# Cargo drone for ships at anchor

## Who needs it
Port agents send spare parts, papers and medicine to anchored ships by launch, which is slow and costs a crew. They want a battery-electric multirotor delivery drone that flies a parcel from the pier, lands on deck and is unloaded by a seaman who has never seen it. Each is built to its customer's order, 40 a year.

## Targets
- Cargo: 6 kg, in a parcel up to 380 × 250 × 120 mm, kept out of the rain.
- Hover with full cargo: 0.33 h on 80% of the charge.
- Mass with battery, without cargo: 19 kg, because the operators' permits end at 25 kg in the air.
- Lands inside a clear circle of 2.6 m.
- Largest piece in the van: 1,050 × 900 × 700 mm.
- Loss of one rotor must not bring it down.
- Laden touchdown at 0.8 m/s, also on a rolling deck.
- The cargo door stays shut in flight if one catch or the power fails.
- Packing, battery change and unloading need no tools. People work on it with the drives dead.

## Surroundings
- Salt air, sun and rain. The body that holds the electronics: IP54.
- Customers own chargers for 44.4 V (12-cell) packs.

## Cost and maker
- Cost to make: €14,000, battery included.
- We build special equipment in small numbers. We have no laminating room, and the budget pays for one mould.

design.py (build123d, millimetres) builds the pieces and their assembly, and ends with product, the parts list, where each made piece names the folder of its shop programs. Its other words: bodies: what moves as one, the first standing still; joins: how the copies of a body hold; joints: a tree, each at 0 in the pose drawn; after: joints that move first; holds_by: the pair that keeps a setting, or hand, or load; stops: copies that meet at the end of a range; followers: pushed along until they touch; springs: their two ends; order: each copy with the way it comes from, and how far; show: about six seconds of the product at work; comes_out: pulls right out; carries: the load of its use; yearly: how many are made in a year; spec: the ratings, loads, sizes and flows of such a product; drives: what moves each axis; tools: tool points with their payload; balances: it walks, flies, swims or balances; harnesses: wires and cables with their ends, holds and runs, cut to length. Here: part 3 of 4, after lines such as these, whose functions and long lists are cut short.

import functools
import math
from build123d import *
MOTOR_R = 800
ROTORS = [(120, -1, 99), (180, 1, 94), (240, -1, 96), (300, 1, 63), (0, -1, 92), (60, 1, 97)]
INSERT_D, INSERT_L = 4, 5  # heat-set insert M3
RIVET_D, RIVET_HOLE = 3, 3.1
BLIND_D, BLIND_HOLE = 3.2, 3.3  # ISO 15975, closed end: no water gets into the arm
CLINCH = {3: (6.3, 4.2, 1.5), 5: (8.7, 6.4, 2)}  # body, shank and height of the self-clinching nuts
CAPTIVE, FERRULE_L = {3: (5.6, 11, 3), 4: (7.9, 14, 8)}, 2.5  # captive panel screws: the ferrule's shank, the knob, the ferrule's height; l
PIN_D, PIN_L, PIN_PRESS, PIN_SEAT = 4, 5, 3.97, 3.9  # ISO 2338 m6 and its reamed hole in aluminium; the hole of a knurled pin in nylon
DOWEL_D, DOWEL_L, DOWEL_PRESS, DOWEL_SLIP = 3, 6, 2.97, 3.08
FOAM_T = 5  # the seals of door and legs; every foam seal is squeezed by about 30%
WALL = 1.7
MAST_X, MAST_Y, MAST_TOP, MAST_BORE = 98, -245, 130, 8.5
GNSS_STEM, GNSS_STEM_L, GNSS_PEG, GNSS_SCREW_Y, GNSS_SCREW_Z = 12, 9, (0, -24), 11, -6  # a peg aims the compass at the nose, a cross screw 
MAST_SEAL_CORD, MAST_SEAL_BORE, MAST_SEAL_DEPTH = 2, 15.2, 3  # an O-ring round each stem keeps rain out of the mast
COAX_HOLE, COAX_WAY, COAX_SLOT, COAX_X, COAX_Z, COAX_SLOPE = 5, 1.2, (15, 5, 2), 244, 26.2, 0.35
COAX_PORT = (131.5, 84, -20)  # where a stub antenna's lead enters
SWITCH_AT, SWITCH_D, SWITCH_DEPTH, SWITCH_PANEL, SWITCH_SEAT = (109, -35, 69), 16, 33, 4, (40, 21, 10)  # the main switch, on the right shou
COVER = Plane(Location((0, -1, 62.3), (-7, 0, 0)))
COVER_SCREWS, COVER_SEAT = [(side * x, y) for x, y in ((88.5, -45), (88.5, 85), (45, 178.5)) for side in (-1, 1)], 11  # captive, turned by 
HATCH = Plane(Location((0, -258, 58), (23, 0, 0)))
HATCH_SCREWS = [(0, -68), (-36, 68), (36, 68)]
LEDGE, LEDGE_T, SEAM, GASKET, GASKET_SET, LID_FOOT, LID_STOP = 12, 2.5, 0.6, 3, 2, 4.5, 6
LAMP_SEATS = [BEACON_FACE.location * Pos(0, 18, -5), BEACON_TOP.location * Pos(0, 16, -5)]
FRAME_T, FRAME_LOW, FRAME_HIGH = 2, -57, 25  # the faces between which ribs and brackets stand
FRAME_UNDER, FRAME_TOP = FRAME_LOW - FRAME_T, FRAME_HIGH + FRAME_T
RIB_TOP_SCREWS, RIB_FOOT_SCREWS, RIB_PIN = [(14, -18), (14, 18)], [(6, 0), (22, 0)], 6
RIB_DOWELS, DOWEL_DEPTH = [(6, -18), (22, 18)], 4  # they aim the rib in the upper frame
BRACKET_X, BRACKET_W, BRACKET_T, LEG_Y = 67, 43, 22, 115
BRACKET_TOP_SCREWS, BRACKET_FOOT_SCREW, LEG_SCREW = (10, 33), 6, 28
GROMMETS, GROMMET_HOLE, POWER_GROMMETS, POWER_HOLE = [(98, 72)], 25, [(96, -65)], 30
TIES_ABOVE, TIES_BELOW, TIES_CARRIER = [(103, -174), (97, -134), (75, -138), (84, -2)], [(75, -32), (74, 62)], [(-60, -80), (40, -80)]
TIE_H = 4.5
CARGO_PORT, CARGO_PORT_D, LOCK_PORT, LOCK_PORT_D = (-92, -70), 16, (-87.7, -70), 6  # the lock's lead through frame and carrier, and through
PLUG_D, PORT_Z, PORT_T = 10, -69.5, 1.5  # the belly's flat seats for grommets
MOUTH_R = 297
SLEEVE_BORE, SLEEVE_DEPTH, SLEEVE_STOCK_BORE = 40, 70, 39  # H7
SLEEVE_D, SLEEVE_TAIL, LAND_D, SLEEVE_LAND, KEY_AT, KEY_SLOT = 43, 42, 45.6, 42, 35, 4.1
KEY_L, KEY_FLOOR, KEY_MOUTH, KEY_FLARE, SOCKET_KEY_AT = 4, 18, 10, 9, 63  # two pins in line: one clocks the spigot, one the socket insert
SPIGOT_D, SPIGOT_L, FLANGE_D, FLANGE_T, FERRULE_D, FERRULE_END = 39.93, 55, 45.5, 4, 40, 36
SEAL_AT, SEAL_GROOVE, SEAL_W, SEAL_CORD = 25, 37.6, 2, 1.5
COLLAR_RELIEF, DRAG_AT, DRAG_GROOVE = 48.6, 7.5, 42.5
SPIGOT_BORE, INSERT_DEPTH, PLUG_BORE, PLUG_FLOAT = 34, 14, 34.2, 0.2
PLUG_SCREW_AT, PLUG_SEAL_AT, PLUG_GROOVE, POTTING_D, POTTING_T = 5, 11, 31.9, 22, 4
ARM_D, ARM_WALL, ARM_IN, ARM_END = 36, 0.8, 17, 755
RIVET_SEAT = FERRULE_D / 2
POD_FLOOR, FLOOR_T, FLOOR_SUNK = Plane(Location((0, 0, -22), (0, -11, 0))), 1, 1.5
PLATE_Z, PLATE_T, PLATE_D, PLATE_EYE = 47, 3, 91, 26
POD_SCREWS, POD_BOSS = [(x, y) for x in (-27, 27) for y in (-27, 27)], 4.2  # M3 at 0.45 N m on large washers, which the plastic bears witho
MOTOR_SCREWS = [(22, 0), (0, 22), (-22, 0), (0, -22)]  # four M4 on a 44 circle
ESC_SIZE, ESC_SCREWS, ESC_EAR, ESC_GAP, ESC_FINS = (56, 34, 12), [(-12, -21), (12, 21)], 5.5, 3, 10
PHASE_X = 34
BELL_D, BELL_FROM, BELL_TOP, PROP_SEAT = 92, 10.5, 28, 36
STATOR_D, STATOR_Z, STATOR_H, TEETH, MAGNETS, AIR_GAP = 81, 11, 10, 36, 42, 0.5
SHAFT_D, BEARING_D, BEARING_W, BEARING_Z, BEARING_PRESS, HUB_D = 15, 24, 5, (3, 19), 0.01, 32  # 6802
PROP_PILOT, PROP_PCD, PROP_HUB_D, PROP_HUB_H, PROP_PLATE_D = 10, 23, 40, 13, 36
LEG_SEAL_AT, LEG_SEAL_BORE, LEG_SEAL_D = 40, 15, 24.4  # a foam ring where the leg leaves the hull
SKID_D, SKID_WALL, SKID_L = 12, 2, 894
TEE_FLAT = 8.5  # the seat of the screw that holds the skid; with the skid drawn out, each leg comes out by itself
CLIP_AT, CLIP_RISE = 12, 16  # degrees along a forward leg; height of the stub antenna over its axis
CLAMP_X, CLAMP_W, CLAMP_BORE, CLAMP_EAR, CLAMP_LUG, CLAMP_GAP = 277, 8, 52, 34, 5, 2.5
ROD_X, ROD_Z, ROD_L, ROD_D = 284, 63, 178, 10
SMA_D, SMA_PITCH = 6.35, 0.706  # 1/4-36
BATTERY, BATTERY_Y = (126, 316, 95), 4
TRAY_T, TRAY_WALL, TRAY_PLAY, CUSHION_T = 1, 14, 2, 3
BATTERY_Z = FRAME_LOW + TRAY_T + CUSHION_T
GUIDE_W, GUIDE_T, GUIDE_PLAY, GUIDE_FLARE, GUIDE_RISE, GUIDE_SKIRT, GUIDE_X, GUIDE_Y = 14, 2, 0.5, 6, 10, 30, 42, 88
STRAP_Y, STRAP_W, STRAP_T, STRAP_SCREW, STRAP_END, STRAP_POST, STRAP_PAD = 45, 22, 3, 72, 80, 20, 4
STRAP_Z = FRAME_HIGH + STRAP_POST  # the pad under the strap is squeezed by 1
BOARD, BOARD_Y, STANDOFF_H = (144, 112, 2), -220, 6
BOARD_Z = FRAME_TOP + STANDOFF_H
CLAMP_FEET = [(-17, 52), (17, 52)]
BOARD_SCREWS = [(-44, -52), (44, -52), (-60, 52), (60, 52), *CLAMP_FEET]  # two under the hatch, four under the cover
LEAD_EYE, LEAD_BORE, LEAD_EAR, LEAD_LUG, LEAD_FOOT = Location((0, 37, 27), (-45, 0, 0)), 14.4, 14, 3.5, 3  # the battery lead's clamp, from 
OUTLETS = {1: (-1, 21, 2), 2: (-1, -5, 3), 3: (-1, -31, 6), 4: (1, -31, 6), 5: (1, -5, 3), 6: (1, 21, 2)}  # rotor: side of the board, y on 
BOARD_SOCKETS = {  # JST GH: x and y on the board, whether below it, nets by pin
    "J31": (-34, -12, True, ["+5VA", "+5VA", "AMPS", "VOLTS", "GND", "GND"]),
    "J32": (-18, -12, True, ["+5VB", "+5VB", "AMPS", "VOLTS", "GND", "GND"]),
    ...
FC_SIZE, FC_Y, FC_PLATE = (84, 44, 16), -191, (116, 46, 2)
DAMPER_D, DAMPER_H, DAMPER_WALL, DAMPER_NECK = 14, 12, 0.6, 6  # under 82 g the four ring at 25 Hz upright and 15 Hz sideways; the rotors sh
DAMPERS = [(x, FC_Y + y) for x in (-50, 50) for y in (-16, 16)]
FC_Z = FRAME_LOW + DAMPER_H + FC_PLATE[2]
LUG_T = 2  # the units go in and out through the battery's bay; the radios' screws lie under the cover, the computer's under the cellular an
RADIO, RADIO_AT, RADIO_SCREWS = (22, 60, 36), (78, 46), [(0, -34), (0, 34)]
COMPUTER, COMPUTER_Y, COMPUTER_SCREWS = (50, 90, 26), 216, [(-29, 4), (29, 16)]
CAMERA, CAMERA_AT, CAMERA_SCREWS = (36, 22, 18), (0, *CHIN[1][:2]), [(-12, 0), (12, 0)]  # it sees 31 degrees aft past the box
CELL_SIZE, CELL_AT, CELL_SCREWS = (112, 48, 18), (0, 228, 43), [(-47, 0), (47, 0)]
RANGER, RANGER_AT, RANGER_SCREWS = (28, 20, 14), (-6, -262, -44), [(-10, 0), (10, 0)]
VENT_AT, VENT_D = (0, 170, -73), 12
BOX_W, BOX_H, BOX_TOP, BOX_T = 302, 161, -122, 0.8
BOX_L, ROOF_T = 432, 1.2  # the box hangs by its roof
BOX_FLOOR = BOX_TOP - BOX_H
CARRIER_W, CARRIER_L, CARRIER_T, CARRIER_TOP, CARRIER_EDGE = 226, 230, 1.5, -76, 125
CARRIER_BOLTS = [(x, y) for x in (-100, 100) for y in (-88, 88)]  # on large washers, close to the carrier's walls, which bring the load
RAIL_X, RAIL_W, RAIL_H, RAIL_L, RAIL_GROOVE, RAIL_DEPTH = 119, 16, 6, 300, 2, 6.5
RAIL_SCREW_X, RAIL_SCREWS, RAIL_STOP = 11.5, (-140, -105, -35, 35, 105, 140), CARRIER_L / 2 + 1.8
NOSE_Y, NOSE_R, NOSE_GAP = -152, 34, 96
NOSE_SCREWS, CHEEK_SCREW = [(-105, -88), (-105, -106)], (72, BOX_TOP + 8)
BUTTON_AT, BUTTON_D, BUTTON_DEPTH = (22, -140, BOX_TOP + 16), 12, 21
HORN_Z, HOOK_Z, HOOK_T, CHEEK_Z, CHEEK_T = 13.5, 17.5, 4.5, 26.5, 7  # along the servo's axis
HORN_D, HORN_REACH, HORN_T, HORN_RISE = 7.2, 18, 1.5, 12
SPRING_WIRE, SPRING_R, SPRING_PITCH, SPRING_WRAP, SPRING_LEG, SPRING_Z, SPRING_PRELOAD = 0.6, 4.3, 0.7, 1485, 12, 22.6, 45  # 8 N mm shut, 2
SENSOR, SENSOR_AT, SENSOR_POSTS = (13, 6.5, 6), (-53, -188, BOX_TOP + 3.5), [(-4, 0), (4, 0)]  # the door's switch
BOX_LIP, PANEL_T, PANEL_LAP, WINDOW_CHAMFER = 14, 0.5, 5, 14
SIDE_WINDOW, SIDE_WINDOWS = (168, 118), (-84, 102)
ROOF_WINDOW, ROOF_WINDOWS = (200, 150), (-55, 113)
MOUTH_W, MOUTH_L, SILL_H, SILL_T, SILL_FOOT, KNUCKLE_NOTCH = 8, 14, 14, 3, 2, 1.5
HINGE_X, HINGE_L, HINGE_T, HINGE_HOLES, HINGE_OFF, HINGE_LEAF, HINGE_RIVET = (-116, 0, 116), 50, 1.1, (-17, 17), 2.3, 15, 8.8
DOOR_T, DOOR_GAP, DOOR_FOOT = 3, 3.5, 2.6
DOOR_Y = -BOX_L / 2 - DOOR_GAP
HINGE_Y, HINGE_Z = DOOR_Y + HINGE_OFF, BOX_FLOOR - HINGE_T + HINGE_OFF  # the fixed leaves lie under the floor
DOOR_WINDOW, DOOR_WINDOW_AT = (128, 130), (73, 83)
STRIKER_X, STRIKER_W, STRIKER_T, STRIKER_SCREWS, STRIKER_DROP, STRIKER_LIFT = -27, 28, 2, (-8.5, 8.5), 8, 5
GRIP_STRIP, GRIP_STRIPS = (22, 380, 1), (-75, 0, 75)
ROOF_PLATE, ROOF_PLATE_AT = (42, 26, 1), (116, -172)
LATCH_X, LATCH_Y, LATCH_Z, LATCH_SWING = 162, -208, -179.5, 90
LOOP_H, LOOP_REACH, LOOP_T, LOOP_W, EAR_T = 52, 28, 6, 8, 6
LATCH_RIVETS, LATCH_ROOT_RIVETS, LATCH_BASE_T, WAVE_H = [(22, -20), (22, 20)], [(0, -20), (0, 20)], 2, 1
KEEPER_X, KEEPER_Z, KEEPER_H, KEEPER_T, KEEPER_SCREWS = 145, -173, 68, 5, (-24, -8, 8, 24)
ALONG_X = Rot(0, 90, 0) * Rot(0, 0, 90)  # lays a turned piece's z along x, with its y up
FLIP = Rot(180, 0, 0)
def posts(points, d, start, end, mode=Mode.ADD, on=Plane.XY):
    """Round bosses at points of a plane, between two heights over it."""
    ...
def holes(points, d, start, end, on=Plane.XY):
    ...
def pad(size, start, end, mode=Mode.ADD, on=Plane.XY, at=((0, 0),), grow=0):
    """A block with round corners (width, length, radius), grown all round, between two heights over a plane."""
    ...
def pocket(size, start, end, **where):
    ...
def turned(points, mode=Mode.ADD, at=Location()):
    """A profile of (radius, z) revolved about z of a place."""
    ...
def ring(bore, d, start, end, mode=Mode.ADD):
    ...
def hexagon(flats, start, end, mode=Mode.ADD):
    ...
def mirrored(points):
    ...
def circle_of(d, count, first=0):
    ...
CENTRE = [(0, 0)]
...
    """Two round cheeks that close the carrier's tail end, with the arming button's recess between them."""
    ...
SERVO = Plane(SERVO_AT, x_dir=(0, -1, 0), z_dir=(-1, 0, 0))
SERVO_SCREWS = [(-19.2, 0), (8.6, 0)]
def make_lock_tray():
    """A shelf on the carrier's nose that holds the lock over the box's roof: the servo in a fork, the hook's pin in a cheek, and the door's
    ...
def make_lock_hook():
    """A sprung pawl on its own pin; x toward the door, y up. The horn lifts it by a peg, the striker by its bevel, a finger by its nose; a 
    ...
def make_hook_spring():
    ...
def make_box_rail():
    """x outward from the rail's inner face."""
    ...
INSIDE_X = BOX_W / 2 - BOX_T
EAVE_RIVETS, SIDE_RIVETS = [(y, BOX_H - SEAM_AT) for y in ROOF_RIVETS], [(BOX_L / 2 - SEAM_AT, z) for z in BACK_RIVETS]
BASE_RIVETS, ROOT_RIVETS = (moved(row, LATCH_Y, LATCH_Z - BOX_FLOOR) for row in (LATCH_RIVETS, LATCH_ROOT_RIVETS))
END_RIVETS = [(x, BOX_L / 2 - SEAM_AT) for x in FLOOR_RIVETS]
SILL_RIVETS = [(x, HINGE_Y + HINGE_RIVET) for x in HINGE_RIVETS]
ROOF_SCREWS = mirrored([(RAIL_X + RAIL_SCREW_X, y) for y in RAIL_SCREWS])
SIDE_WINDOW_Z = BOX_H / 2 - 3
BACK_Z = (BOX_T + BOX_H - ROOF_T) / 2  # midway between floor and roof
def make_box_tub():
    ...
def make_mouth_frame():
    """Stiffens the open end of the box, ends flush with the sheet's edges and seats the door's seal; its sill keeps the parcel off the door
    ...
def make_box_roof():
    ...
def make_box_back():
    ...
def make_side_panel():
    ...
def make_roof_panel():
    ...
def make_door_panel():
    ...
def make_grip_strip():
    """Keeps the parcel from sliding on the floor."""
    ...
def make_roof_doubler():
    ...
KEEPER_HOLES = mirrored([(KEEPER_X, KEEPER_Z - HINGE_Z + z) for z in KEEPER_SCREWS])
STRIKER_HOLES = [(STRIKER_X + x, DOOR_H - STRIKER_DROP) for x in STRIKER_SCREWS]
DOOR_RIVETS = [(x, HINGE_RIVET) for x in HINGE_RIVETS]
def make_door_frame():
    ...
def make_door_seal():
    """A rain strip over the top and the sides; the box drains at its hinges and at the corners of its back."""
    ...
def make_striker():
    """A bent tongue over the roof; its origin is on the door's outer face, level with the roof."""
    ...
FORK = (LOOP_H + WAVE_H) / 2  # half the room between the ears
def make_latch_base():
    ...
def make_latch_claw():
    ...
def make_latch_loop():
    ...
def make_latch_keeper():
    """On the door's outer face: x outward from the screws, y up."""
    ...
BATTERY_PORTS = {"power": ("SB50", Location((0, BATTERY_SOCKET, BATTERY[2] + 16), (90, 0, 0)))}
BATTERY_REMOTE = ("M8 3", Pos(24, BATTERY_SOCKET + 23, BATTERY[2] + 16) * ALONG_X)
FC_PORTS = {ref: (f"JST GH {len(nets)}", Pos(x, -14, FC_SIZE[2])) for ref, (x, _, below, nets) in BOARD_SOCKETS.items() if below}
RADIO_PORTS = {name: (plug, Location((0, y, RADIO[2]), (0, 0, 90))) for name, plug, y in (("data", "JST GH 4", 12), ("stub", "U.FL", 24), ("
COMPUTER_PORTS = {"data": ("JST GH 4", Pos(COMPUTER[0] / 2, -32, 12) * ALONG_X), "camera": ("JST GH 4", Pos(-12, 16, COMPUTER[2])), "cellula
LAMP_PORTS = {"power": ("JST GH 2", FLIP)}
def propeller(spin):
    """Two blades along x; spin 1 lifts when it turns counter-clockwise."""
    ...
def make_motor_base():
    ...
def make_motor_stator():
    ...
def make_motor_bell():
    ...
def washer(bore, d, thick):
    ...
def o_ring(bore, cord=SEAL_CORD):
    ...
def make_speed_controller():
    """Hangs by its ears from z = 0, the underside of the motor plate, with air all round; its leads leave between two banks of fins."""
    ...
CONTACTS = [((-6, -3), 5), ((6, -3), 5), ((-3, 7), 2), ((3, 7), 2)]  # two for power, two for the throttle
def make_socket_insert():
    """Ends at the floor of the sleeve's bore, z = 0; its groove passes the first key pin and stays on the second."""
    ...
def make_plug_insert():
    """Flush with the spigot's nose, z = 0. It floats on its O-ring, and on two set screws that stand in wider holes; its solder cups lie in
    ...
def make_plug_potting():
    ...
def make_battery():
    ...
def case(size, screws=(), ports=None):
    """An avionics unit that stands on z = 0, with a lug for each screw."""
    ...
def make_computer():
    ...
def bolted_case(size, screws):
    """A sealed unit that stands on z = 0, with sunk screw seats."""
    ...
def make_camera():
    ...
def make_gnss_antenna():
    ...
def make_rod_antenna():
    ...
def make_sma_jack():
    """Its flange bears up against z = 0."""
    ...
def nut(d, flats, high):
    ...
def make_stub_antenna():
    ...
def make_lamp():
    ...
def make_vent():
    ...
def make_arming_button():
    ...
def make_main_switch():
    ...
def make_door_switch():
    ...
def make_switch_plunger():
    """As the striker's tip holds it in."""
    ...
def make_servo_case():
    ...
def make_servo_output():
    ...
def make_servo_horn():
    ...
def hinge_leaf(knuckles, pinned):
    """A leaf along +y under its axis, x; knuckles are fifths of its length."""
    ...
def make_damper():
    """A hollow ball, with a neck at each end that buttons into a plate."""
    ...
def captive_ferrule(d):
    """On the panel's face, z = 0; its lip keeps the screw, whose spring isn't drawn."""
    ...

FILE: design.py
def captive_screw(d, length, thread_length):
    with BuildPart() as screw:
        _, knob, high = CAPTIVE[d]
        waist, skirt = 0.36 * d, knob / 2 - 1.2
        turned([(0, -length), (0.38 * d, -length), (d / 2, 0.12 * d - length), (d / 2, thread_length - length), (waist, thread_length - length), (waist, high),
                (skirt, high), (skirt, 1), (knob / 2, 1), (knob / 2, high + 5, 1), (0, high + 5)])
        holes(circle_of(knob + 0.8, 12, 15), 1.6, 1, high + 5)  # the knurl
        hexagon(d / 2 + 1, high + 2.5, high + 5, Mode.SUBTRACT)
    return screw.part


def set_screw(d, length):
    """ISO 4026"""
    with BuildPart() as screw:
        turned([(0, -length), (0.38 * d, -length), (d / 2, 0.12 * d - length), (d / 2, 0), (0, 0)])
        hexagon(d / 2, -0.65 * d, 0, Mode.SUBTRACT)
    return screw.part


def make_blind_rivet():
    """As set, with its mandrel."""
    with BuildPart() as piece:
        r, back = BLIND_D / 2, ARM_D / 2 - ARM_WALL - RIVET_SEAT
        turned([(0, 1.3), (2, 1.3, 2), (3.35, 0.45), (3.35, 0), (r, 0), (r, back - 0.08), (2.3, back - 0.2), (2.3, back - 1.8), (r, back - BLIND_D), (0, back - BLIND_D)])
    return piece.part


def grommet(hole, bore, d, panel, flange=2, skin=0):
    """The panel's outer face is z = 0; a skin makes it blind."""
    with BuildPart() as piece:
        for start in (0, -panel - flange):
            posts(CENTRE, d, start, start + flange)
        fillet(piece.edges().filter_by(GeomType.CIRCLE), 0.4 * flange)
        posts(CENTRE, hole, -panel, 0)
        holes(CENTRE, bore, -panel - flange, flange - skin)
    return piece.part


def make_slot_sealant():
    """Fills a side fairing's slot round an antenna's lead; x outward along the arm."""
    with BuildPart() as bead:
        pad(COAX_SLOT, -0.8, 0.8)
        holes(CENTRE, COAX_WAY, -10, 10, on=Plane((0, 0, 0), z_dir=(1, 0, COAX_SLOPE)))
    return bead.part


def make_tie_mount():
    with BuildPart() as mount:
        pad((16, 16, 2), 0, 1.5)
        pad((6, 9, 1), 1.5, TIE_H)
        pocket((8, 5), 1.5, 3.2)
    return mount.part


def make_skid_cap():
    with BuildPart() as cap:
        turned([(0, -12), (SKID_D / 2 - SKID_WALL, -12, 1), (SKID_D / 2 - SKID_WALL, 0), (SKID_D / 2 + 0.5, 0), (SKID_D / 2 + 0.5, 4, 2), (0, 4)])
    return cap.part


def button_screw(d, length):
    """ISO 7380"""
    with BuildPart() as screw:
        turned([(0, -length), (0.38 * d, -length), (d / 2, 0.12 * d - length), (d / 2, 0), (0.95 * d, 0), (0.95 * d, 0.1 * d), (0.55 * d, 0.55 * d, 0.3 * d), (0, 0.55 * d)])
        hexagon(d / 2 + 0.5, 0.15 * d, d, Mode.SUBTRACT)
    return screw.part


def cap_screw(d, length, head, high):
    with BuildPart() as screw:
        turned([(0, -length), (0.38 * d, -length), (d / 2, 0.12 * d - length), (d / 2, 0), (head / 2, 0), (head / 2, high, 0.1 * d), (0, high)])
        hexagon(0.45 * head, 0.45 * high, high, Mode.SUBTRACT)
    return screw.part


def rivet(grip):
    with BuildPart() as piece:
        r, head = RIVET_D / 2, 2.6
        turned([(0, 1.8), (head, 1.8, 1.7), (head, 0), (r, 0), (r, -grip), (head, -grip), (head, -grip - 1.8, 1.7), (0, -grip - 1.8)])
    return piece.part


def make_shaft_circlip():
    with BuildPart() as circlip:
        ring(SHAFT_D - 0.7, 17.5, 0, 1)
        pocket((6, 2), 0, 1, at=[(SHAFT_D / 2, 0)])
    return circlip.part


def clinch_nut(d):
    with BuildPart() as piece:
        ring(d, CLINCH[d][0], 0, CLINCH[d][2])
        ring(d, CLINCH[d][1], -0.9, 0)
    return piece.part


def insert(d, length):
    with BuildPart() as piece:
        ring(d, d + 1, -length, 0)
    return piece.part


def dowel(length, d=PIN_D):
    with BuildPart() as pin:
        posts(CENTRE, d, 0, length)
        chamfer(pin.edges().filter_by(GeomType.CIRCLE), 0.3)
    return pin.part


# ---------------------------------------------------------------- places
BODY = Pos(0, 0, ARM_Z)


def spots(points, z, on=BODY, down=False):
    """Places at points of a level; down turns them over, for what goes in from below."""
    return [on * Pos(x, y, z) * (FLIP if down else Location()) for x, y in points]


def flanks(points, x, on=BODY):
    """Places at (y, z) on the left and the right face, looking outward."""
    return [on * Location((side * x, y, z), (0, 90 * side, 0)) for side in SIDES for y, z in points]


ARMS = [BODY * Rot(0, 0, azimuth) for azimuth, _, _ in ROTORS]
RIBS = [arm * Pos(rib_radius(azimuth), 0, 0) for arm, (azimuth, _, _) in zip(ARMS, ROTORS)]
MOUTHS = [arm * Pos(MOUTH_R, 0, 0) * ALONG_X for arm in ARMS]
KEYED = [mouth * Rot(0, 0, 90 + 90 * spin) for mouth, (_, spin, _) in zip(MOUTHS, ROTORS)]  # key up for clockwise rotors, down for the others: no arm stands upright in a wrong socket
PODS = [arm * Pos(MOTOR_R, 0, 0) for arm in ARMS]
POD_SEATS = [p for pod in PODS for p in spots(POD_SCREWS, PLATE_Z - POD_BOSS, pod, down=True)]
MOTORS = [pod * Pos(0, 0, PLATE_Z + PLATE_T) for pod in PODS]
BELLS = [motor * Rot(0, 0, parked - azimuth) for motor, (azimuth, _, parked) in zip(MOTORS, ROTORS)]
SIDE_ARMS, RED = (1, 4), (0, 5)
LEGS = [BODY * leg_place(*corner) for corner in CORNERS]
CLIPS = [place * along_leg(CLIP_AT) for place in LEGS[1::2]]
RODS = [ARMS[k] * turn * Pos(ROD_X, 0, ROD_Z) for k in SIDE_ARMS for turn in (Location(), FLIP)]
CLAMP_SCREWS = mirrored([(CLAMP_X, -CLAMP_EAR)])
ON_COVER, ON_HATCH, ON_SERVO = BODY * COVER.location, BODY * HATCH.location, BODY * SERVO.location
MASTS = spots(mirrored([(MAST_X, MAST_Y)]), MAST_TOP)
RADIOS = spots(mirrored([RADIO_AT]), FRAME_LOW)
ON_CELL, ON_RANGER = BODY * Pos(*CELL_AT), BODY * Pos(*RANGER_AT) * FLIP
RAILS = [BODY * Location((side * RAIL_X, 0, BOX_TOP), (0, 0, 90 - 90 * side)) for side in SIDES]
TUB = BODY * Pos(0, 0, BOX_FLOOR)
UPRIGHT = Rot(90, 0, 0)  # z toward the tail, y up
DOOR = BODY * Pos(0, DOOR_Y, HINGE_Z) * UPRIGHT
HINGES = [BODY * Pos(x, HINGE_Y, HINGE_Z) for x in HINGE_X]
LATCHES = [BODY * Location((side * LATCH_X, LATCH_Y, LATCH_Z), (0, 90 - 90 * side, 0)) for side in SIDES]
LATCH_PIN, HOOK_PIN, LID_WASHER, POD_WASHER, CARRIER_WASHER = 60, 16, 0.5, 0.8, 1.2
LID_SEATS, COVER_SEATS, STRAP_SEATS = spots(HATCH_SCREWS, LID_FOOT, ON_HATCH), spots(COVER_SCREWS, COVER_SEAT, ON_COVER), spots(STRAP_SCREWS, STRAP_Z + STRAP_T)
GUIDES = [BODY * Location((0, BATTERY_Y, FRAME_TOP), (0, 0, turn)) * Pos(size / 2 + GUIDE_PLAY, side * apart, 0)
          for turn, size, apart in ((0, BATTERY[0], GUIDE_Y), (90, BATTERY[1], GUIDE_X), (180, BATTERY[0], GUIDE_Y), (270, BATTERY[1], GUIDE_X)) for side in SIDES]
TIES = [*spots(mirrored(TIES_ABOVE), FRAME_TOP), *spots(mirrored(TIES_BELOW), FRAME_HIGH, down=True),
        *(p * Rot(0, 0, 90) for p in spots(TIES_CARRIER, CARRIER_TOP - CARRIER_T, down=True))]
ON_FC, ON_COMPUTER, ON_CAMERA = BODY * Pos(0, FC_Y, FC_Z), BODY * Pos(0, COMPUTER_Y, FRAME_LOW), BODY * Pos(*CAMERA_AT) * FLIP
ON_BATTERY, ON_BOARD, ON_SWITCH = BODY * Pos(0, BATTERY_Y, BATTERY_Z), BODY * Pos(0, BOARD_Y, BOARD_Z + BOARD[2]), BODY * Pos(*SWITCH_AT)
PINCH = ON_BOARD * LEAD_EYE * Location((LEAD_EAR, 0, 0), (-90, 0, 0))
BACK = TUB * Pos(0, BOX_L / 2, BACK_Z) * UPRIGHT

if __name__ == "__main__":
    m3x5, m3x6, m3x8, m3x10, m3x12, m3x16, m3x25 = (button_screw(3, length) for length in (5, 6, 8, 10, 12, 16, 25))
    m2_5x8, m4x8, m4x35, m5x25 = button_screw(2.5, 8), button_screw(4, 8), button_screw(4, 35), button_screw(5, 25)

    rib, bracket, short_sleeve, long_sleeve, key_pin = make_socket_rib(), make_leg_bracket(), make_short_sleeve(), make_long_sleeve(), dowel(KEY_L)
    rib_pin, rib_dowel, guide, blind_rivet, plug_screw = dowel(PIN_L), dowel(DOWEL_L, DOWEL_D), make_battery_guide(), make_blind_rivet(), set_screw(3, 5)
    spigot, collar, arm_tube, pod, pod_floor, motor_plate = make_arm_spigot(), make_collar(), make_arm_tube(), make_pod(), make_pod_floor(), make_motor_plate()
    socket_insert, plug_insert, spigot_seal, drag_ring = make_socket_insert(), make_plug_insert(), o_ring(37.5), o_ring(39.5)
    motor_base, stator, bell, retainer = make_motor_base(), make_motor_stator(), make_motor_bell(), make_shaft_circlip()
    inner_ring, outer_ring = washer(SHAFT_D, 17.9, BEARING_W), washer(18, BEARING_D, BEARING_W)
    esc, prop_plate, prop_cw, prop_ccw = make_speed_controller(), make_hub_plate(), propeller(-1), propeller(1)
    leg_a, leg_b, tee, skid, skid_cap = make_leg_a(), make_leg_b(), make_skid_tee(), make_skid(), make_skid_cap()
    fairing, clamp, jack, rod, clip, stub = make_side_fairing(), make_antenna_clamp(), make_sma_jack(), make_rod_antenna(), make_leg_clip(), make_stub_antenna()
    gnss, lamp, damper, tie_mount, radio = make_gnss_antenna(), make_lamp(), make_damper(), make_tie_mount(), case(RADIO, RADIO_SCREWS, RADIO_PORTS)
    rail, side_panel, door_panel, fixed_leaf, door_leaf = make_box_rail(), make_side_panel(), make_door_panel(), hinge_leaf((-2, 0, 2), True), hinge_leaf((-1, 1), False)
    spacer, latch_base, claw, loop, keeper = make_carrier_spacer(), make_latch_base(), make_latch_claw(), make_latch_loop(), make_latch_keeper()
    short_rivet, m3_insert, m3_clinch, lid_washer, pod_washer = rivet(2 * BOX_T), insert(3, INSERT_L), clinch_nut(3), washer(3.2, 7, LID_WASHER), washer(3.2, 9, POD_WASHER)

    assembly = Compound(children=[
        BODY * make_aft_shell(),  # Aft shell-1
        BODY * make_fore_shell(),  # Fore shell-1
        *[ARMS[k] * ALONG_X * fairing for k in SIDE_ARMS],  # Side fairing
        BODY * make_top_cover(),  # Top cover-1
        BODY * make_hatch(),  # Hatch-1
        ON_COVER * make_cover_gasket(),  # Cover gasket-1
        ON_HATCH * make_hatch_gasket(),  # Hatch gasket-1
        ON_HATCH * make_beacon_housing(),  # Beacon housing-1
        *[ON_HATCH * seat * lamp for seat in LAMP_SEATS],  # Beacon lamp
        *[p * m3_insert for p in spots(COVER_SCREWS, 0, ON_COVER) + spots(HATCH_SCREWS, 0, ON_HATCH)],  # Lid insert
        *[p * lid_washer for p in LID_SEATS],  # Lid washer
        *[p * Pos(0, 0, LID_WASHER) * m3x10 for p in LID_SEATS],  # Lid screw
        *[p * captive_ferrule(3) for p in COVER_SEATS],  # Cover screw ferrule
        *[p * captive_screw(3, COVER_SEAT + INSERT_L, 6) for p in COVER_SEATS],  # Cover thumb screw
        ON_SWITCH * make_main_switch(),  # Main switch-1
        ON_SWITCH * Pos(0, 0, -SWITCH_PANEL - 3) * nut(SWITCH_D, 18, 3),  # Switch nut-1
        BODY * Pos(*VENT_AT) * Pos(0, 0, -1) * make_vent(),  # Membrane vent-1

        BODY * Pos(0, 0, FRAME_UNDER) * make_lower_frame(),  # Lower frame-1
        BODY * Pos(0, 0, FRAME_HIGH) * make_upper_frame(),  # Upper frame-1
        *[p * rib for p in RIBS],  # Socket rib
        *[p * Pos(RIB_PIN, 0, SLEEVE_STOCK_BORE / 2) * rib_pin for p in RIBS],  # Rib pin
        *[p * rib_dowel for p in spots(FRAME_DOWELS, FRAME_HIGH - DOWEL_DEPTH)],  # Rib dowel
        *[BODY * bracket_place(*corner) * bracket for corner in CORNERS],  # Leg bracket
        *[p * m4x8 for p in spots(LOWER_SCREWS, FRAME_UNDER, down=True)],  # Lower frame screw with thread lock
        *[p * m4x8 for p in spots(UPPER_SCREWS, FRAME_TOP)],  # Upper frame screw with thread lock
        *[p * grommet(GROMMET_HOLE, 19, 31, FRAME_T) for p in spots(mirrored(GROMMETS), FRAME_TOP)],  # Loom grommet
        *[p * grommet(POWER_HOLE, 24, 37, FRAME_T, 2.2) for p in spots(mirrored(POWER_GROMMETS), FRAME_TOP)],  # Power grommet
        BODY * Pos(*CARGO_PORT, FRAME_LOW) * grommet(CARGO_PORT_D, 12, 21, FRAME_T),  # Frame grommet-1
        BODY * Pos(*LOCK_PORT, PORT_Z) * FLIP * grommet(LOCK_PORT_D, 4, 9, PORT_T, 1.5),  # Belly grommet-1
        BODY * Pos(*CARGO_PORT, CARRIER_TOP) * grommet(CARGO_PORT_D, 12, 21, CARRIER_T),  # Carrier grommet-1
        *[p * grommet(PLUG_D, 7, 14, PORT_T, skin=0.8) for p in spots(on_brackets([LEG_SCREW]), PORT_Z, down=True)],  # Belly plug
        *[p * tie_mount for p in TIES],  # Tie mount

        BODY * Pos(0, BATTERY_Y, FRAME_LOW) * make_battery_tray(),  # Battery tray-1
        BODY * Pos(0, BATTERY_Y, FRAME_LOW + TRAY_T) * make_battery_cushion(),  # Battery cushion-1
        ON_BATTERY * make_battery(),  # Battery-1
        *[p * guide for p in GUIDES],  # Battery guide
        BODY * Pos(0, STRAP_Y, STRAP_Z) * make_battery_strap(),  # Battery strap-1
        BODY * Pos(0, STRAP_Y, STRAP_Z - STRAP_PAD) * make_strap_pad(),  # Strap pad-1
        *[p * washer(4, 7.1, STRAP_POST) for p in spots(STRAP_SCREWS, FRAME_HIGH)],  # Strap standoff
        *[p * captive_ferrule(4) for p in STRAP_SEATS],  # Strap screw ferrule
        *[p * captive_screw(4, STRAP_T + 6, 7) for p in STRAP_SEATS],  # Strap thumb screw
        BODY * Pos(0, BOARD_Y, BOARD_Z) * make_distribution_board(),  # Distribution board-1
        *[p * washer(3, 4.2, FRAME_T + STANDOFF_H) for p in spots(STANDOFFS, FRAME_HIGH)],  # Board standoff
        *[p * m3x6 for p in spots(BOARD_SCREWS[:4], 0, ON_BOARD)],  # Board screw
        ON_BOARD * make_lead_clamp(),  # Lead clamp-1
        *[p * m3x10 for p in spots(CLAMP_FEET, LEAD_FOOT, ON_BOARD)],  # Clamp foot screw
        PINCH * Pos(0, 0, LEAD_LUG) * m3x12,  # Pinch screw-1
        PINCH * Pos(0, 0, -LEAD_LUG) * FLIP * nut(3, 5.5, 4),  # Pinch nut-1
        *[p * damper for p in spots(DAMPERS, FRAME_LOW)],  # Damper
        BODY * Pos(0, FC_Y, FRAME_LOW + DAMPER_H) * make_controller_plate(),  # Controller plate-1
        ON_FC * case(FC_SIZE, ports=FC_PORTS),  # Flight controller-1
        *[p * radio for p in RADIOS],  # Radio
        ON_COMPUTER * make_computer(),  # Mission computer-1
        ON_CAMERA * make_camera(),  # Landing camera-1
        *[p * m3_clinch for p in spots(UNIT_SCREWS, FRAME_UNDER, down=True)],  # Avionics nut
        *[p * m3x6 for p in spots(UNIT_SCREWS, FRAME_LOW + LUG_T)],  # Avionics screw with thread lock
        ON_CELL * bolted_case(CELL_SIZE, CELL_SCREWS),  # Cellular antenna-1
        ON_CELL * Pos(0, 0, -GASKET_SET) * make_nose_gasket(),  # Nose gasket-1
        ON_RANGER * bolted_case(RANGER, RANGER_SCREWS),  # Rangefinder-1
        *[p * m3_insert for p in spots(CELL_SCREWS, 0, ON_CELL) + spots(RANGER_SCREWS, 0, ON_RANGER) + spots(CAMERA_SCREWS, 0, ON_CAMERA)],  # Sensor insert
        *[p * m3x8 for p in spots(CELL_SCREWS, 3, ON_CELL) + spots(RANGER_SCREWS, 3, ON_RANGER) + spots(CAMERA_SCREWS, 3, ON_CAMERA)],  # Sensor screw
        *[p * Location((0, GNSS_SCREW_Y, GNSS_SCREW_Z), (-90, 0, 0)) * m3x8 for p in MASTS],  # Mast screw
        *[p * Pos(0, 0, -MAST_SEAL_DEPTH / 2) * o_ring(GNSS_STEM, MAST_SEAL_CORD) for p in MASTS],  # Mast seal
        *[p * gnss for p in MASTS],  # Satellite antenna
        *[BODY * Location((side * CLAMP_X, 0, 0), (0, 90 - 90 * side, 0)) * clamp for side in SIDES],  # Antenna clamp
        *[p * m3x16 for p in spots(CLAMP_SCREWS, CLAMP_LUG)],  # Clamp screw
        *[p * nut(3, 5.5, 4) for p in spots(CLAMP_SCREWS, -CLAMP_LUG, down=True)],  # Clamp nut
        *[p * Pos(0, 0, -2.5) * jack for p in RODS],  # Antenna jack
        *[p * nut(SMA_D, 8, 2) for p in RODS],  # Jack nut
        *[p * Pos(0, 0, 2) * rod for p in RODS],  # Rod antenna
        *[p * clip for p in CLIPS],  # Leg clip
        *[p * CLIP_SEAT * stub for p in CLIPS],  # Stub antenna
        *[p * Pos(COAX_X - ROD_X, 0, COAX_Z - ROD_Z) * make_slot_sealant() for p in RODS],  # Slot sealant
        *[p * washer(COAX_WAY, COAX_HOLE, 2) for p in flanks([COAX_PORT[1:]], COAX_PORT[0] - 1)],  # Port sealant

        *[p * short_sleeve for k, p in enumerate(KEYED) if k not in SIDE_ARMS],  # Short sleeve
        *[KEYED[k] * long_sleeve for k in SIDE_ARMS],  # Long sleeve
        *[p * Pos(0, KEY_FLOOR + 0.3 + KEY_L, -at) * UPRIGHT * key_pin for p in KEYED for at in (KEY_AT, SOCKET_KEY_AT)],  # Key pin
        *[p * Pos(0, 0, -SLEEVE_DEPTH) * socket_insert for p in KEYED],  # Arm socket
        *[p * Pos(0, 0, -SPIGOT_L) * plug_insert for p in KEYED],  # Arm plug
        *[p * Pos(0, 0, INSERT_DEPTH - SPIGOT_L) * make_plug_potting() for p in KEYED],  # Plug potting
        *[p * Pos(0, 0, PLUG_SEAL_AT - SPIGOT_L) * o_ring(31.5) for p in MOUTHS],  # Plug seal
        *[p * plug_screw for place in KEYED for p in flanks([(0, PLUG_SCREW_AT - SPIGOT_L)], SLEEVE_BORE / 2 - 0.4, place)],  # Plug set screw with thread lock
        *[p * spigot for p in KEYED],  # Arm spigot
        *[p * Pos(0, 0, -SEAL_AT) * spigot_seal for p in MOUTHS],  # Spigot seal
        *[p * collar for p in MOUTHS],  # Collar
        *[p * Pos(0, 0, DRAG_AT) * drag_ring for p in MOUTHS],  # Drag ring
        *[p * Pos(0, 0, -ARM_IN) * arm_tube for p in MOUTHS],  # Arm tube
        *[p * pod for k, p in enumerate(PODS) if k not in RED],  # Pod
        *[PODS[k] * pod for k in RED],  # Red pod
        *[p * seat * blind_rivet for p in MOUTHS for seat in ROOT_RIVET_SEATS],  # Ferrule rivet
        *[p * seat * blind_rivet for p in PODS for seat in NECK_RIVET_SEATS],  # Neck rivet
        *[p * POD_FLOOR.offset(FLOOR_SUNK - FLOOR_T).location * pod_floor for p in PODS],  # Pod floor
        *[p * Pos(0, 0, PLATE_Z) * motor_plate for p in PODS],  # Motor plate
        *[p * pod_washer for p in POD_SEATS],  # Pod washer
        *[p * Pos(0, 0, POD_WASHER) * m3x8 for p in POD_SEATS],  # Pod screw with thread lock
        *[p * m4x8 for place in PODS for p in spots(MOTOR_SCREWS, PLATE_Z, place, down=True)],  # Motor screw with thread lock
        *[p * Pos(0, 0, PLATE_Z) * esc for p in PODS],  # Speed controller
        *[p * m2_5x8 for place in PODS for p in spots(ESC_SCREWS, PLATE_Z - ESC_EAR, place, down=True)],  # Controller screw
        *[p * motor_base for p in MOTORS],  # Motor base
        *[p * Pos(0, 0, STATOR_Z) * stator for p in MOTORS],  # Motor stator
        *[p * Pos(0, 0, z) * outer_ring for p in MOTORS for z in BEARING_Z],  # Bearing outer ring
        *[p * Pos(0, 0, z) * inner_ring for p in MOTORS for z in BEARING_Z],  # Bearing inner ring
        *[p * bell for p in BELLS],  # Motor bell
        *[p * Pos(0, 0, BEARING_Z[0] - 1) * retainer for p in BELLS],  # Shaft circlip
        *[p * Pos(0, 0, PROP_SEAT) * prop_cw for p in BELLS[::2]],  # Propeller CW
        *[p * Pos(0, 0, PROP_SEAT) * prop_ccw for p in BELLS[1::2]],  # Propeller CCW
        *[p * Pos(0, 0, PROP_SEAT + PROP_HUB_H) * prop_plate for p in BELLS],  # Hub plate
        *[p * m3x25 for place in BELLS for p in spots(PROP_SCREWS, PROP_SEAT + PROP_HUB_H + PLATE_T, place)],  # Hub screw with thread lock

        *[p * Pos(LEG_SEAL_AT, 0, 0) * ALONG_X * make_leg_seal() for p in LEGS],  # Leg seal
        *[p * leg_a for p in LEGS[::3]],  # Leg A
        *[p * leg_b for p in LEGS[1:3]],  # Leg B
        *[p * m4x35 for p in spots(on_brackets([LEG_SCREW]), FRAME_UNDER, down=True)],  # Leg screw
        *[BODY * tee_place(*corner) * tee for corner in CORNERS],  # Skid tee
        *[BODY * Pos(side * SKID_X, 0, SKID_Z) * UPRIGHT * skid for side in SIDES],  # Skid
        *[BODY * Location((side * (SKID_X - TEE_FLAT), end * TEE_Y, SKID_Z), (0, -90 * side, 0)) * m3x16 for side, end in CORNERS],  # Skid screw
        *[BODY * Location((side * SKID_X, end * SKID_L / 2, SKID_Z), (-90 * end, 0, 0)) * skid_cap for side, end in CORNERS],  # Skid cap

        BODY * Pos(0, 0, CARRIER_TOP) * make_carrier(),  # Carrier-1
        *[p * spacer for p in spots(CARRIER_BOLTS, CARRIER_TOP)],  # Carrier spacer
        *[p * clinch_nut(5) for p in spots(CARRIER_BOLTS, FRAME_LOW)],  # Carrier nut
        *[p * washer(5.3, 15, CARRIER_WASHER) for p in spots(CARRIER_BOLTS, CARRIER_TOP - CARRIER_T, down=True)],  # Carrier washer
        *[p * m5x25 for p in spots(CARRIER_BOLTS, CARRIER_TOP - CARRIER_T - CARRIER_WASHER, down=True)],  # Carrier bolt
        BODY * make_carrier_nose(),  # Carrier nose-1
        *[p * m3_insert for p in flanks(NOSE_SCREWS, CARRIER_W / 2 - CARRIER_T) + spots(mirrored([CHEEK_SCREW]), -NOSE_Y, BODY * UPRIGHT)],  # Nose insert
        *[p * m3x8 for p in flanks(NOSE_SCREWS, CARRIER_W / 2) + spots(mirrored([CHEEK_SCREW]), 2.5 - NOSE_Y, BODY * UPRIGHT)],  # Nose screw
        BODY * Pos(*BUTTON_AT) * UPRIGHT * make_arming_button(),  # Arming button-1
        BODY * Pos(*BUTTON_AT) * UPRIGHT * Pos(0, 0, -WALL - 3) * nut(BUTTON_D, 14, 3),  # Button nut-1
        BODY * make_lock_tray(),  # Lock tray-1
        ON_SERVO * make_servo_case(),  # Lock servo-1
        ON_SERVO * make_servo_output(),  # Servo output-1
        *[p * cap_screw(2, 8, 3.8, 1.6) for p in spots(SERVO_SCREWS, 2.5, ON_SERVO)],  # Servo screw
        ON_SERVO * make_servo_horn(),  # Servo horn-1
        ON_SERVO * Pos(0, 0, HOOK_Z) * make_lock_hook(),  # Lock hook-1
        ON_SERVO * Pos(0, 0, HORN_Z + HORN_T) * cap_screw(2, 5, 3.8, 2),  # Horn screw-1
        ON_SERVO * Pos(0, 0, CHEEK_Z + CHEEK_T - HOOK_PIN) * dowel(HOOK_PIN),  # Hook pin-1
        ON_SERVO * Pos(0, 0, SPRING_Z) * make_hook_spring(),  # Hook spring-1
        BODY * Pos(*SENSOR_AT) * make_door_switch(),  # Door switch-1
        BODY * Pos(*SENSOR_AT) * make_switch_plunger(),  # Switch plunger-1

        TUB * make_box_tub(),  # Box tub-1
        TUB * make_mouth_frame(),  # Mouth frame-1
        BODY * Location((0, 0, BOX_TOP), (0, 180, 0)) * make_box_roof(),  # Box roof-1
        BACK * make_box_back(),  # Box back-1
        *[p * door_panel for p in spots(mirrored([(DOOR_WINDOW_AT[0], 0)]), BOX_T, BACK)],  # Back panel
        *[TUB * Pos(x, 0, BOX_T) * make_grip_strip() for x in GRIP_STRIPS],  # Grip strip
        *[p * make_roof_doubler() for p in spots(mirrored([ROOF_PLATE_AT]), BOX_TOP)],  # Roof doubler
        *[p * Rot(0, 0, 90) * side_panel for p in flanks([(sum(SIDE_WINDOWS) / 2, SIDE_WINDOW_Z)], INSIDE_X - PANEL_T, TUB)],  # Side panel
        BODY * Pos(0, sum(ROOF_WINDOWS) / 2, BOX_TOP - ROOF_T - PANEL_T) * make_roof_panel(),  # Roof panel-1
        *[p * rail for p in RAILS],  # Box rail
        *[p * m3x6 for p in spots(ROOF_SCREWS, BOX_TOP - ROOF_T, down=True)],  # Rail screw with thread lock
        *[p * m3x16 for p in flanks([(-RAIL_STOP, BOX_TOP + RAIL_H / 2)], RAIL_X + RAIL_W)],  # Rail stop screw
        *[p * m3x16 for p in flanks([(RAIL_STOP, BOX_TOP + RAIL_H / 2)], RAIL_X + RAIL_W)],  # Rail lock screw
        *[p * short_rivet for p in flanks(SIDE_RIVETS, BOX_W / 2, TUB)],  # Side rivet
        *[p * short_rivet for p in spots(END_RIVETS, 0, TUB, down=True)],  # Floor rivet
        *[p * rivet(HINGE_T + BOX_T + SILL_FOOT) for p in spots(SILL_RIVETS, -HINGE_T, TUB, down=True)],  # Sill rivet
        *[p * rivet(ROOF_T + BOX_T) for p in flanks(EAVE_RIVETS, BOX_W / 2, TUB) + spots(END_RIVETS, BOX_H, TUB)],  # Roof rivet
        *[p * fixed_leaf for p in HINGES],  # Hinge fixed leaf
        *[p * Rot(-90, 0, 180) * door_leaf for p in HINGES],  # Hinge door leaf
        DOOR * make_door_frame(),  # Door frame-1
        *[p * door_panel for p in spots(mirrored([DOOR_WINDOW_AT]), -PANEL_T, DOOR)],  # Door panel
        DOOR * Pos(0, 0, -FOAM_T) * make_door_seal(),  # Door seal-1
        *[p * rivet(HINGE_T + DOOR_T) for p in spots(DOOR_RIVETS, DOOR_T, DOOR)],  # Door rivet
        BODY * Pos(STRIKER_X, DOOR_Y - DOOR_T, BOX_TOP) * make_striker(),  # Striker-1
        *[p * m3x5 for p in spots(STRIKER_HOLES, DOOR_T + STRIKER_T, DOOR)],  # Striker screw
        *[DOOR * Location((side * KEEPER_X, KEEPER_Z - HINGE_Z, DOOR_T), (0, 0, 90 - 90 * side)) * keeper for side in SIDES],  # Latch keeper
        *[p * m3x6 for p in spots(KEEPER_HOLES, DOOR_T + KEEPER_T - 2, DOOR)],  # Keeper screw
        *[p * latch_base for p in LATCHES],  # Latch base
        *[p * Pos(0, 0, LOOP_H / 2 - FORK) * claw for p in LATCHES],  # Latch claw
        *[p * Pos(0, 0, LOOP_H / 2 - FORK) * loop for p in LATCHES],  # Latch loop
        *[p * Pos(0, 0, FORK - WAVE_H) * washer(4.3, 9, WAVE_H) for p in LATCHES],  # Wave washer
        *[p * Pos(0, 0, -LATCH_PIN / 2) * dowel(LATCH_PIN) for p in LATCHES],  # Latch pin
        *[p * rivet(LATCH_BASE_T + BOX_T) for p in flanks(BASE_RIVETS, BOX_W / 2 + LATCH_BASE_T, TUB)],  # Latch rivet
        *[p * rivet(LATCH_BASE_T + MOUTH_W) for p in flanks(ROOT_RIVETS, BOX_W / 2 + LATCH_BASE_T, TUB)],  # Jamb rivet
    ])


# ---------------------------------------------------------------- wiring
UP, DOWN, LEFT, RIGHT, AFT, FORE = [0, 0, 1], [0, 0, -1], [-1, 0, 0], [1, 0, 0], [0, -1, 0], [0, 1, 0]
SIX, OUTWARD, SIDE_NAMES = range(1, 7), {1: LEFT, 2: RIGHT}, {1: "Left", 2: "Right"}
SLEEVES = dict(zip(SIX, ["Short sleeve-1", "Long sleeve-1", "Short sleeve-2", "Short sleeve-3", "Long sleeve-2", "Short sleeve-4"]))
COLOURS = {"+": "red", "GND": "black", "CANH": "yellow", "CANL": "green", "TX": "blue", "RX": "violet", "AMPS": "orange", "VOLTS": "brown", "ARM": "grey", "DOOR": "orange", "D+": "green"}
HOVER_A = 12  # each rotor; 22 A on four rotors after a failure, 32 A for seconds
ROTOR_LEAD = 7.3  # across its four wires


def point(place, x=0, y=0, z=0):
    return [round(v, 2) for v in (place * Pos(x, y, z)).position]


def way(place, x=0, y=0, z=0):
    return [round(v, 6) for v in (place * Pos(x, y, z)).position - place.position]


def led(n, *points):
    """Points of the right half of the fuselage, on side n: 1 is left, 2 right."""
    return [point(BODY, SIDES[n - 1] * x, y, z) for x, y, z in points]


def on_board(ref, **more):
    return {"board": "Distribution board-1", "ref": ref, **more}


def plugged(copy, place, port, **more):
    mouth = place * port[1]
    return {"on": copy, "by": port[0], "at": point(mouth), "out": way(mouth, z=1), "row": way(mouth, 1), **more}


def own_lead(copy, at, out, **more):
    return {"on": copy, "by": "lead", "at": at, "out": out, **more}


def tied(number, bundle, across=0):
    mount = TIES[number - 1]
    return {"tie": f"Tie mount-{number}", "at": point(mount, across, 0, TIE_H + bundle / 2), "along": way(mount, y=1)}

def signals(a, b, nets, amps, first=1):
    """Fine wires from the pins of end a, the first of them onward, to those of end b."""
    colour = lambda net: next((c for start, c in COLOURS.items() if net.startswith(start)), "white")
    return [[net, f"{a}.{first + k}", f"{b}.{k + 1}", f"AWG26 silicone {colour(net)}", amps if net[0] in "+G" else 0.02] for k, net in enumerate(nets) if net]


def contacts(copy, n, z, out, by):
    """The back of one half of an arm's connector."""
    mouth = KEYED[n - 1]
    return {"on": f"{copy}-{n}", "by": by, "at": point(mouth, z=z), "out": way(mouth, z=out), "pins": {str(k): point(mouth, *at, z) for k, (at, _) in enumerate(CONTACTS, 1)}}


def sealant(copy, at, along):
    return {"by": "glue", "on": copy, "at": at, "along": along}


def potted(bead, at, along):
    return {"by": bead, "at": at, "along": along, "after": bead}


def twisted(*via):
    return {"via": list(via), "cover": "twisted"}


def rotor_wires(n, insert):
    return [["GND", "power.1", f"{insert}.1", "AWG14 silicone black", HOVER_A], [f"VBAT{n}", "power.2", f"{insert}.2", "AWG14 silicone red", HOVER_A],
            [f"PWM{n}", "throttle.1", f"{insert}.3", "AWG26 silicone white", 0.02], ["GND", "throttle.2", f"{insert}.4", "AWG26 silicone black", 0.02]]


def socket_lead(n):
    """From an arm's socket through its sleeve and up through the aft grommet to the board. It is made on the bench, and plugged while the board lies in the open bay."""
    side, rank = (1, n - 1) if n <= 3 else (2, 6 - n)  # rank: fore, middle, aft
    y, rib = BOARD_Y + OUTLETS[n][1], RIBS[n - 1]
    across, reach, power, throttle = [(0, 102, 33, 72), (-7.5, 103, 62, 92), (7.5, 109, 95, 122)][rank]
    holds = {name: {**tied(4 * side - k, ROTOR_LEAD, SIDES[side - 1] * across), "after": "Board screw-1"} for name, k in (("board", 3), ("deck", 2))}
    holds["sleeve"] = sealant(SLEEVES[n], point(rib, 8, 0, -15.7), way(rib, 1))
    if rank == 0:
        holds |= {"waist": tied(7 + 2 * side, ROTOR_LEAD), "bow": tied(8 + 2 * side, ROTOR_LEAD)}
    below = [[150, *led(side, (97, -100, 44), (98, -68, 44), (98, -62, 26), (92, -60, 6), (78, -50, 10)), "waist", 112, "bow", 108, *led(side, (77, 118, 2))],
             [205, *led(side, (91, -100, 41), (90, -68, 41), (90, -62, 26), (86, -68, -5), (80, -45, -20), (76, -18, -17))],
             [220, *led(side, (103, -100, 40), (97, -77, 39), (96, -70, 26), (96, -76, -8), (82, -120, -15))]][rank]
    return {
        "name": f"Socket {n}", "after": f"@socket {n}", "holds": holds,
        "ends": {"power": on_board(f"J1{n}", keyed="any outlet will do: all carry the same rail"), "throttle": on_board(f"J2{n}"), "arm": contacts("Arm socket", n, -SLEEVE_DEPTH, -1, "lead")},
        "runs": [["power", power, *led(side, (reach, y + 9, 40)), "board"], ["throttle", throttle, *led(side, (94, y - 12.5, 38), (reach + 2, y + 4, 48)), "board"],
                 twisted("board", 41, "deck", *below, "sleeve", MOUTH_R - SLEEVE_DEPTH - rib_radius(ROTORS[n - 1][0]) - 2, "arm")],
        "wires": rotor_wires(n, "arm")}


def arm_harnesses(n):
    """No plug lies in the vented pod: the controller's potted leads run up the tube, with a loop that lets the arm's plug come out for soldering."""
    pod, under = PODS[n - 1], PLATE_Z - ESC_GAP - ESC_SIZE[2]
    leads = {name: own_lead(f"Speed controller-{n}", point(pod, x, 0, under), DOWN, row=way(pod, y=-1), pitch=pitch)
             for name, x, pitch in (("power", -14, 4), ("throttle", -22, 1.5), ("phases", 8, 4))}
    return [
        {"name": f"Arm {n}", "after": f"@drive {n}", "ends": {"root": contacts("Arm plug", n, INSERT_DEPTH - SPIGOT_L, 1, "solder"), "power": leads["power"], "throttle": leads["throttle"]},
         "holds": {"neck": {**sealant(f"Arm tube-{n}", point(pod, -56, 0, -13.5), way(pod, 1)), "after": f"Plug set screw with thread lock-{2 * n}"}},
         "runs": [twisted("root", 495, "neck"), ["neck", 130, *(point(pod, *p) for p in ((-32, -10, -17), (-12, -29, -14), (4, -26, -9), (0, -8, -6))), "power"],
                  ["neck", 130, *(point(pod, *p) for p in ((-32, 10, -17), (-12, 30, -14), (2, 28, -6), (-8, 12, 2))), "throttle"]],
         "wires": rotor_wires(n, "root")},
        {"name": f"Phases {n}", "after": f"Controller screw-{2 * n}",
         "ends": {"motor": own_lead(f"Motor base-{n}", point(MOTORS[n - 1], PHASE_X), DOWN, row=way(pod, y=-1), pitch=4), "esc": {**leads["phases"], "by": "solder"}},
         "runs": [["motor", 80, point(pod, PHASE_X, 0, 17), point(pod, 21, 0, 4), "esc"]],  # soldered once they are through the plate, and potted over
         "wires": [[f"{phase}{n}", f"motor.{k}", f"esc.{k}", f"AWG14 silicone {colour}", 15] for k, (phase, colour) in enumerate(zip("UVW", ("yellow", "blue", "brown")), 1)]}]


def radio_loom(side):
    """Along the upper frame to a radio; the left one takes the cargo lock's lead along, the right one the computer's."""
    ref = f"J{44 + side}"
    loom = {"name": f"{SIDE_NAMES[side]} signal loom", "after": "Board screw-1",
            "ends": {"link": on_board(ref), "radio": plugged(f"Radio-{side}", RADIOS[side - 1], RADIO_PORTS["data"])},
            "holds": {"deck": tied(4 * side - 1, 4), "waist": tied(4 * side, 3.8)},
            "runs": [twisted("link", 66, *led(side, (56, -172, 52), (74, -162, 38)), "deck", 140, *led(side, (74, -65, 33)), "waist", 135, *led(side, (92, 48, 37), (97, 70, 26), (82, 60, 0)), "radio"),
                     twisted("extra", 86, *led(side, (44, -175, 58), (72, -166, 44)), "deck")],
            "wires": signals("link", "radio", BOARD_SOCKETS[ref][3], 0.35)}
    if side == 2:
        loom["ends"] |= {"extra": on_board("J48"), "computer": plugged("Mission computer-1", ON_COMPUTER, COMPUTER_PORTS["data"])}
        loom["holds"] |= {"bracket": sealant("Leg bracket-4", *led(2, (80, LEG_Y, -22.6)), FORE)}
        loom["runs"] += [twisted("waist", 160, *led(2, (88, 50, 38), (95, 74, 26), (90, 86, -10)), "bracket", 105, *led(2, (68, 148, -28), (52, 178, -43)), "computer")]
        loom["wires"] += signals("extra", "computer", BOARD_SOCKETS["J48"][3], 0.7)
    else:
        loom["ends"] |= {"extra": on_board("J47"), "cargo": {"by": "M8 8", "at": CARGO_PAIR, "out": LEFT, "row": FORE, "mates": "Cargo lock.aircraft", "after": "@carrier", "fitted_in_place": True}}
        loom["holds"] |= {"port": sealant("Frame grommet-1", point(BODY, *LOCK_PORT, FRAME_LOW), DOWN), "belly": {**tied(13, 3.5), "after": "@carrier"},
                          "skin": sealant("Belly grommet-1", point(BODY, *LOCK_PORT, PORT_Z), DOWN)}
        loom["runs"] += [twisted("deck", 170, *led(1, (80, -90, 38), (88, -70, 26), (80, -76, -10)), "port", 12.6, "skin", 45, *led(1, (86, -71, -82), (78, -76, -88)), "belly", 21, "cargo")]
        loom["wires"] += signals("extra", "cargo", BOARD_SOCKETS["J47"][3], 0.4)
    return loom


def single(name, after, a, b, length, points, nets, amps):
    """A twisted lead between two ends."""
    return {"name": name, "after": after, "ends": {"a": a, "b": b}, "runs": [twisted("a", length, *points, "b")], "wires": signals("a", "b", nets, amps)}


def coax(name, after, antenna, unit, via, **holds):
    return {"name": name, "after": after, "ends": {"antenna": antenna, "unit": unit}, "holds": holds, "runs": [["antenna", *via, "unit"]],
            "cables": [{"kind": "coax 1.13, 50 ohm", "d": 1.13, "from": "antenna", "to": "unit"}]}


def antenna_leads(side):
    name, out = SIDE_NAMES[side], OUTWARD[side]
    port = lambda key: plugged(f"Radio-{side}", RADIOS[side - 1], RADIO_PORTS[key], exit=out, keyed="by a coloured sleeve")
    stub = CLIPS[side - 1] * CLIP_SEAT
    return [
        *(coax(f"{name} {key} antenna", "Clamp nut-1", own_lead(f"Antenna jack-{n}", point(RODS[n - 1], z=-7.5), way(RODS[n - 1], z=-1)), port(key),
               [55, *led(side, (273, 0, up * 42)), "slot", length, *led(side, (228, 3, up * 23), (180, 14, up * 20), (134, 23, up * 8), (123, y, z))],
               slot=potted(f"Slot sealant-{n}", *led(side, (COAX_X, 0, up * COAX_Z)), [out[0], 0, COAX_SLOPE * up]))
          for key, n, up, y, z, length in (("upper", 2 * side - 1, 1, 40, -8, 200), ("lower", 2 * side, -1, 32, -17, 183))),
        coax(f"{name} stub antenna", f"Stub antenna-{side}", own_lead(f"Stub antenna-{side}", point(stub, z=-7), way(stub, z=-1)), port("stub"),
             [76, *led(side, (146, 88, -23)), "port", 58], port=potted(f"Port sealant-{side}", *led(side, COAX_PORT), out)),
        single(f"{name} satellite antenna", f"@satellite antenna {side}", own_lead(f"Satellite antenna-{side}", point(MASTS[side - 1]), DOWN), on_board(f"J4{side}", keyed=ANY_CAN), 160,
               led(side, (MAST_X, MAST_Y, 80), (82, MAST_Y, 57), (52, -250, 53), (35, -262, 54)), BOARD_SOCKETS[f"J4{side}"][3], 0.12)]


CARGO_PAIR = point(BODY, -10, -80, -84)
ANY_CAN, EITHER_SUPPLY = "any CAN socket suits any sensor", {"keyed": "either way round: both carry 5 V and the battery's current and voltage"}
LAMPS = [ON_HATCH * seat for seat in LAMP_SEATS]

# Rails, all made on the distribution board:
#   VBAT 44.4 V from the battery (200 A fuse, solid-state switch with precharge): 73 A in laden hover, 190 A for seconds, through six 2 milliohm shunts
#   +5VA: flight controller and left satellite antenna. +5VB: flight controller, right satellite antenna, rangefinder and lock servo
#   +12VA: left radio and beacon. +12VB: right radio and mission computer
#   Each of these four has its own converter, behind two surge clamps, and a 2.5 A fuse; each load but the flight controller has a fuse of 0.5 or 1 A behind that
# Main switch: works the battery's switch directly, with no controller between, and so takes the power off all six drives; the cover is fitted and the box unloaded with it off.
#   The battery changes over only when one contact opens and the other closes, so a broken or bridged lead can't stop the rotors in flight
# Rotor n: 60 A sensorless controller in its pod, fed from outlet J1n (40 A fuse) and throttled from J2n over "Socket n", the arm's connector and "Arm n"; no brake, no encoder.
#   Turning rotors are stopped from the remote, and stop by themselves when their throttle signal ends
# Door lock: its servo has its own driver, on PWM7 over J47, the left signal loom and "Cargo lock"; the door's switch answers on DOOR
# Arming button: on ARM over the same lead; it permits arming from the remote, and is read only while the rotors stand
# Left satellite antenna: CAN 1 on J41; right one and rangefinder: CAN 2 on J42 and J43. Radios and computer: serial ports on J45, J46 and J48. Camera: USB on the computer
HARNESSES = [
    {"name": "Battery lead", "after": "Lead clamp-1",
     "ends": {"board": on_board("J1", out=UP), "battery": plugged("Battery-1", ON_BATTERY, BATTERY_PORTS["power"], amps=120, after="@strap")},
     "holds": {"clamp": {"by": "Lead clamp-1", "at": point(ON_BOARD * LEAD_EYE), "along": way(ON_BOARD * LEAD_EYE, z=1)}},
     "runs": [["board", 31, "clamp", 102, *led(2, (0, -150, 75)), "battery"]],
     "wires": [["BAT+", "board.1", "battery.1", "AWG6 silicone red", 73], ["GND", "board.2", "battery.2", "AWG6 silicone black", 73]]},
    single("Main switch", "Switch nut-1", {"on": "Main switch-1", "by": "solder", "at": point(ON_SWITCH, z=-SWITCH_DEPTH), "out": DOWN, "row": FORE, "pitch": 4},
           plugged("Battery-1", ON_BATTERY, BATTERY_REMOTE, after="@strap"), 115, led(2, (98, -30, 33), (88, -12, 46), (76, -14, 56), (72, -32, 58)), ["COMMON", "ON", "OFF"], 0.02),
    *(harness for side in (1, 2) for harness in (radio_loom(side), *antenna_leads(side))),
    *(harness for n in SIX for harness in (socket_lead(n), *arm_harnesses(n))),
    *(single(f"Flight controller {ref}", "Board screw-1", on_board(ref, **alike), plugged("Flight controller-1", ON_FC, port, **alike), 64, [], BOARD_SOCKETS[ref][3], 0.25)
      for (ref, port), alike in zip(FC_PORTS.items(), [EITHER_SUPPLY, EITHER_SUPPLY, {}, {}, {}])),
    single("Camera", "Landing camera-1", own_lead("Landing camera-1", point(ON_CAMERA), UP), plugged("Mission computer-1", ON_COMPUTER, COMPUTER_PORTS["camera"]), 175,
           led(1, (0, 286, -60), (6, 270, -20), (12, 245, -10)), ["+5V", "D-", "D+", "GND"], 0.2),
    single("Rangefinder", "Rangefinder-1", own_lead("Rangefinder-1", point(ON_RANGER), UP), on_board("J43", keyed=ANY_CAN), 130,
           led(1, (6, -264, -25), (11, -287, 20), (13, -285, 43), (13, -277, 51)), BOARD_SOCKETS["J43"][3], 0.08),
    coax("Cellular antenna", "Nose gasket-1", own_lead("Cellular antenna-1", point(ON_CELL), DOWN), plugged("Mission computer-1", ON_COMPUTER, COMPUTER_PORTS["cellular"], exit=RIGHT),
         [150, *led(2, (4, 229, 18), (46, 228, 8), (50, 226, -22))]),
    {"name": "Beacon", "after": "Hatch gasket-1",
     "ends": {"board": on_board("J44"), **{f"lamp{n}": plugged(f"Beacon lamp-{n}", lamp, LAMP_PORTS["power"], keyed="either way round") for n, lamp in enumerate(LAMPS, 1)}},
     "runs": [["board", 115, *led(2, (22, -255, 58), (4, -245, 62), (0, -280, 60)), "lamp1"], ["board", 130, *led(2, (24, -245, 60), (6, -228, 66), (0, -254, 85)), "lamp2"]],
     "wires": [wire for n in (1, 2) for wire in signals("board", f"lamp{n}", ["+12V_LAMP", "GND"], 0.09, 3 * n - 2)]},
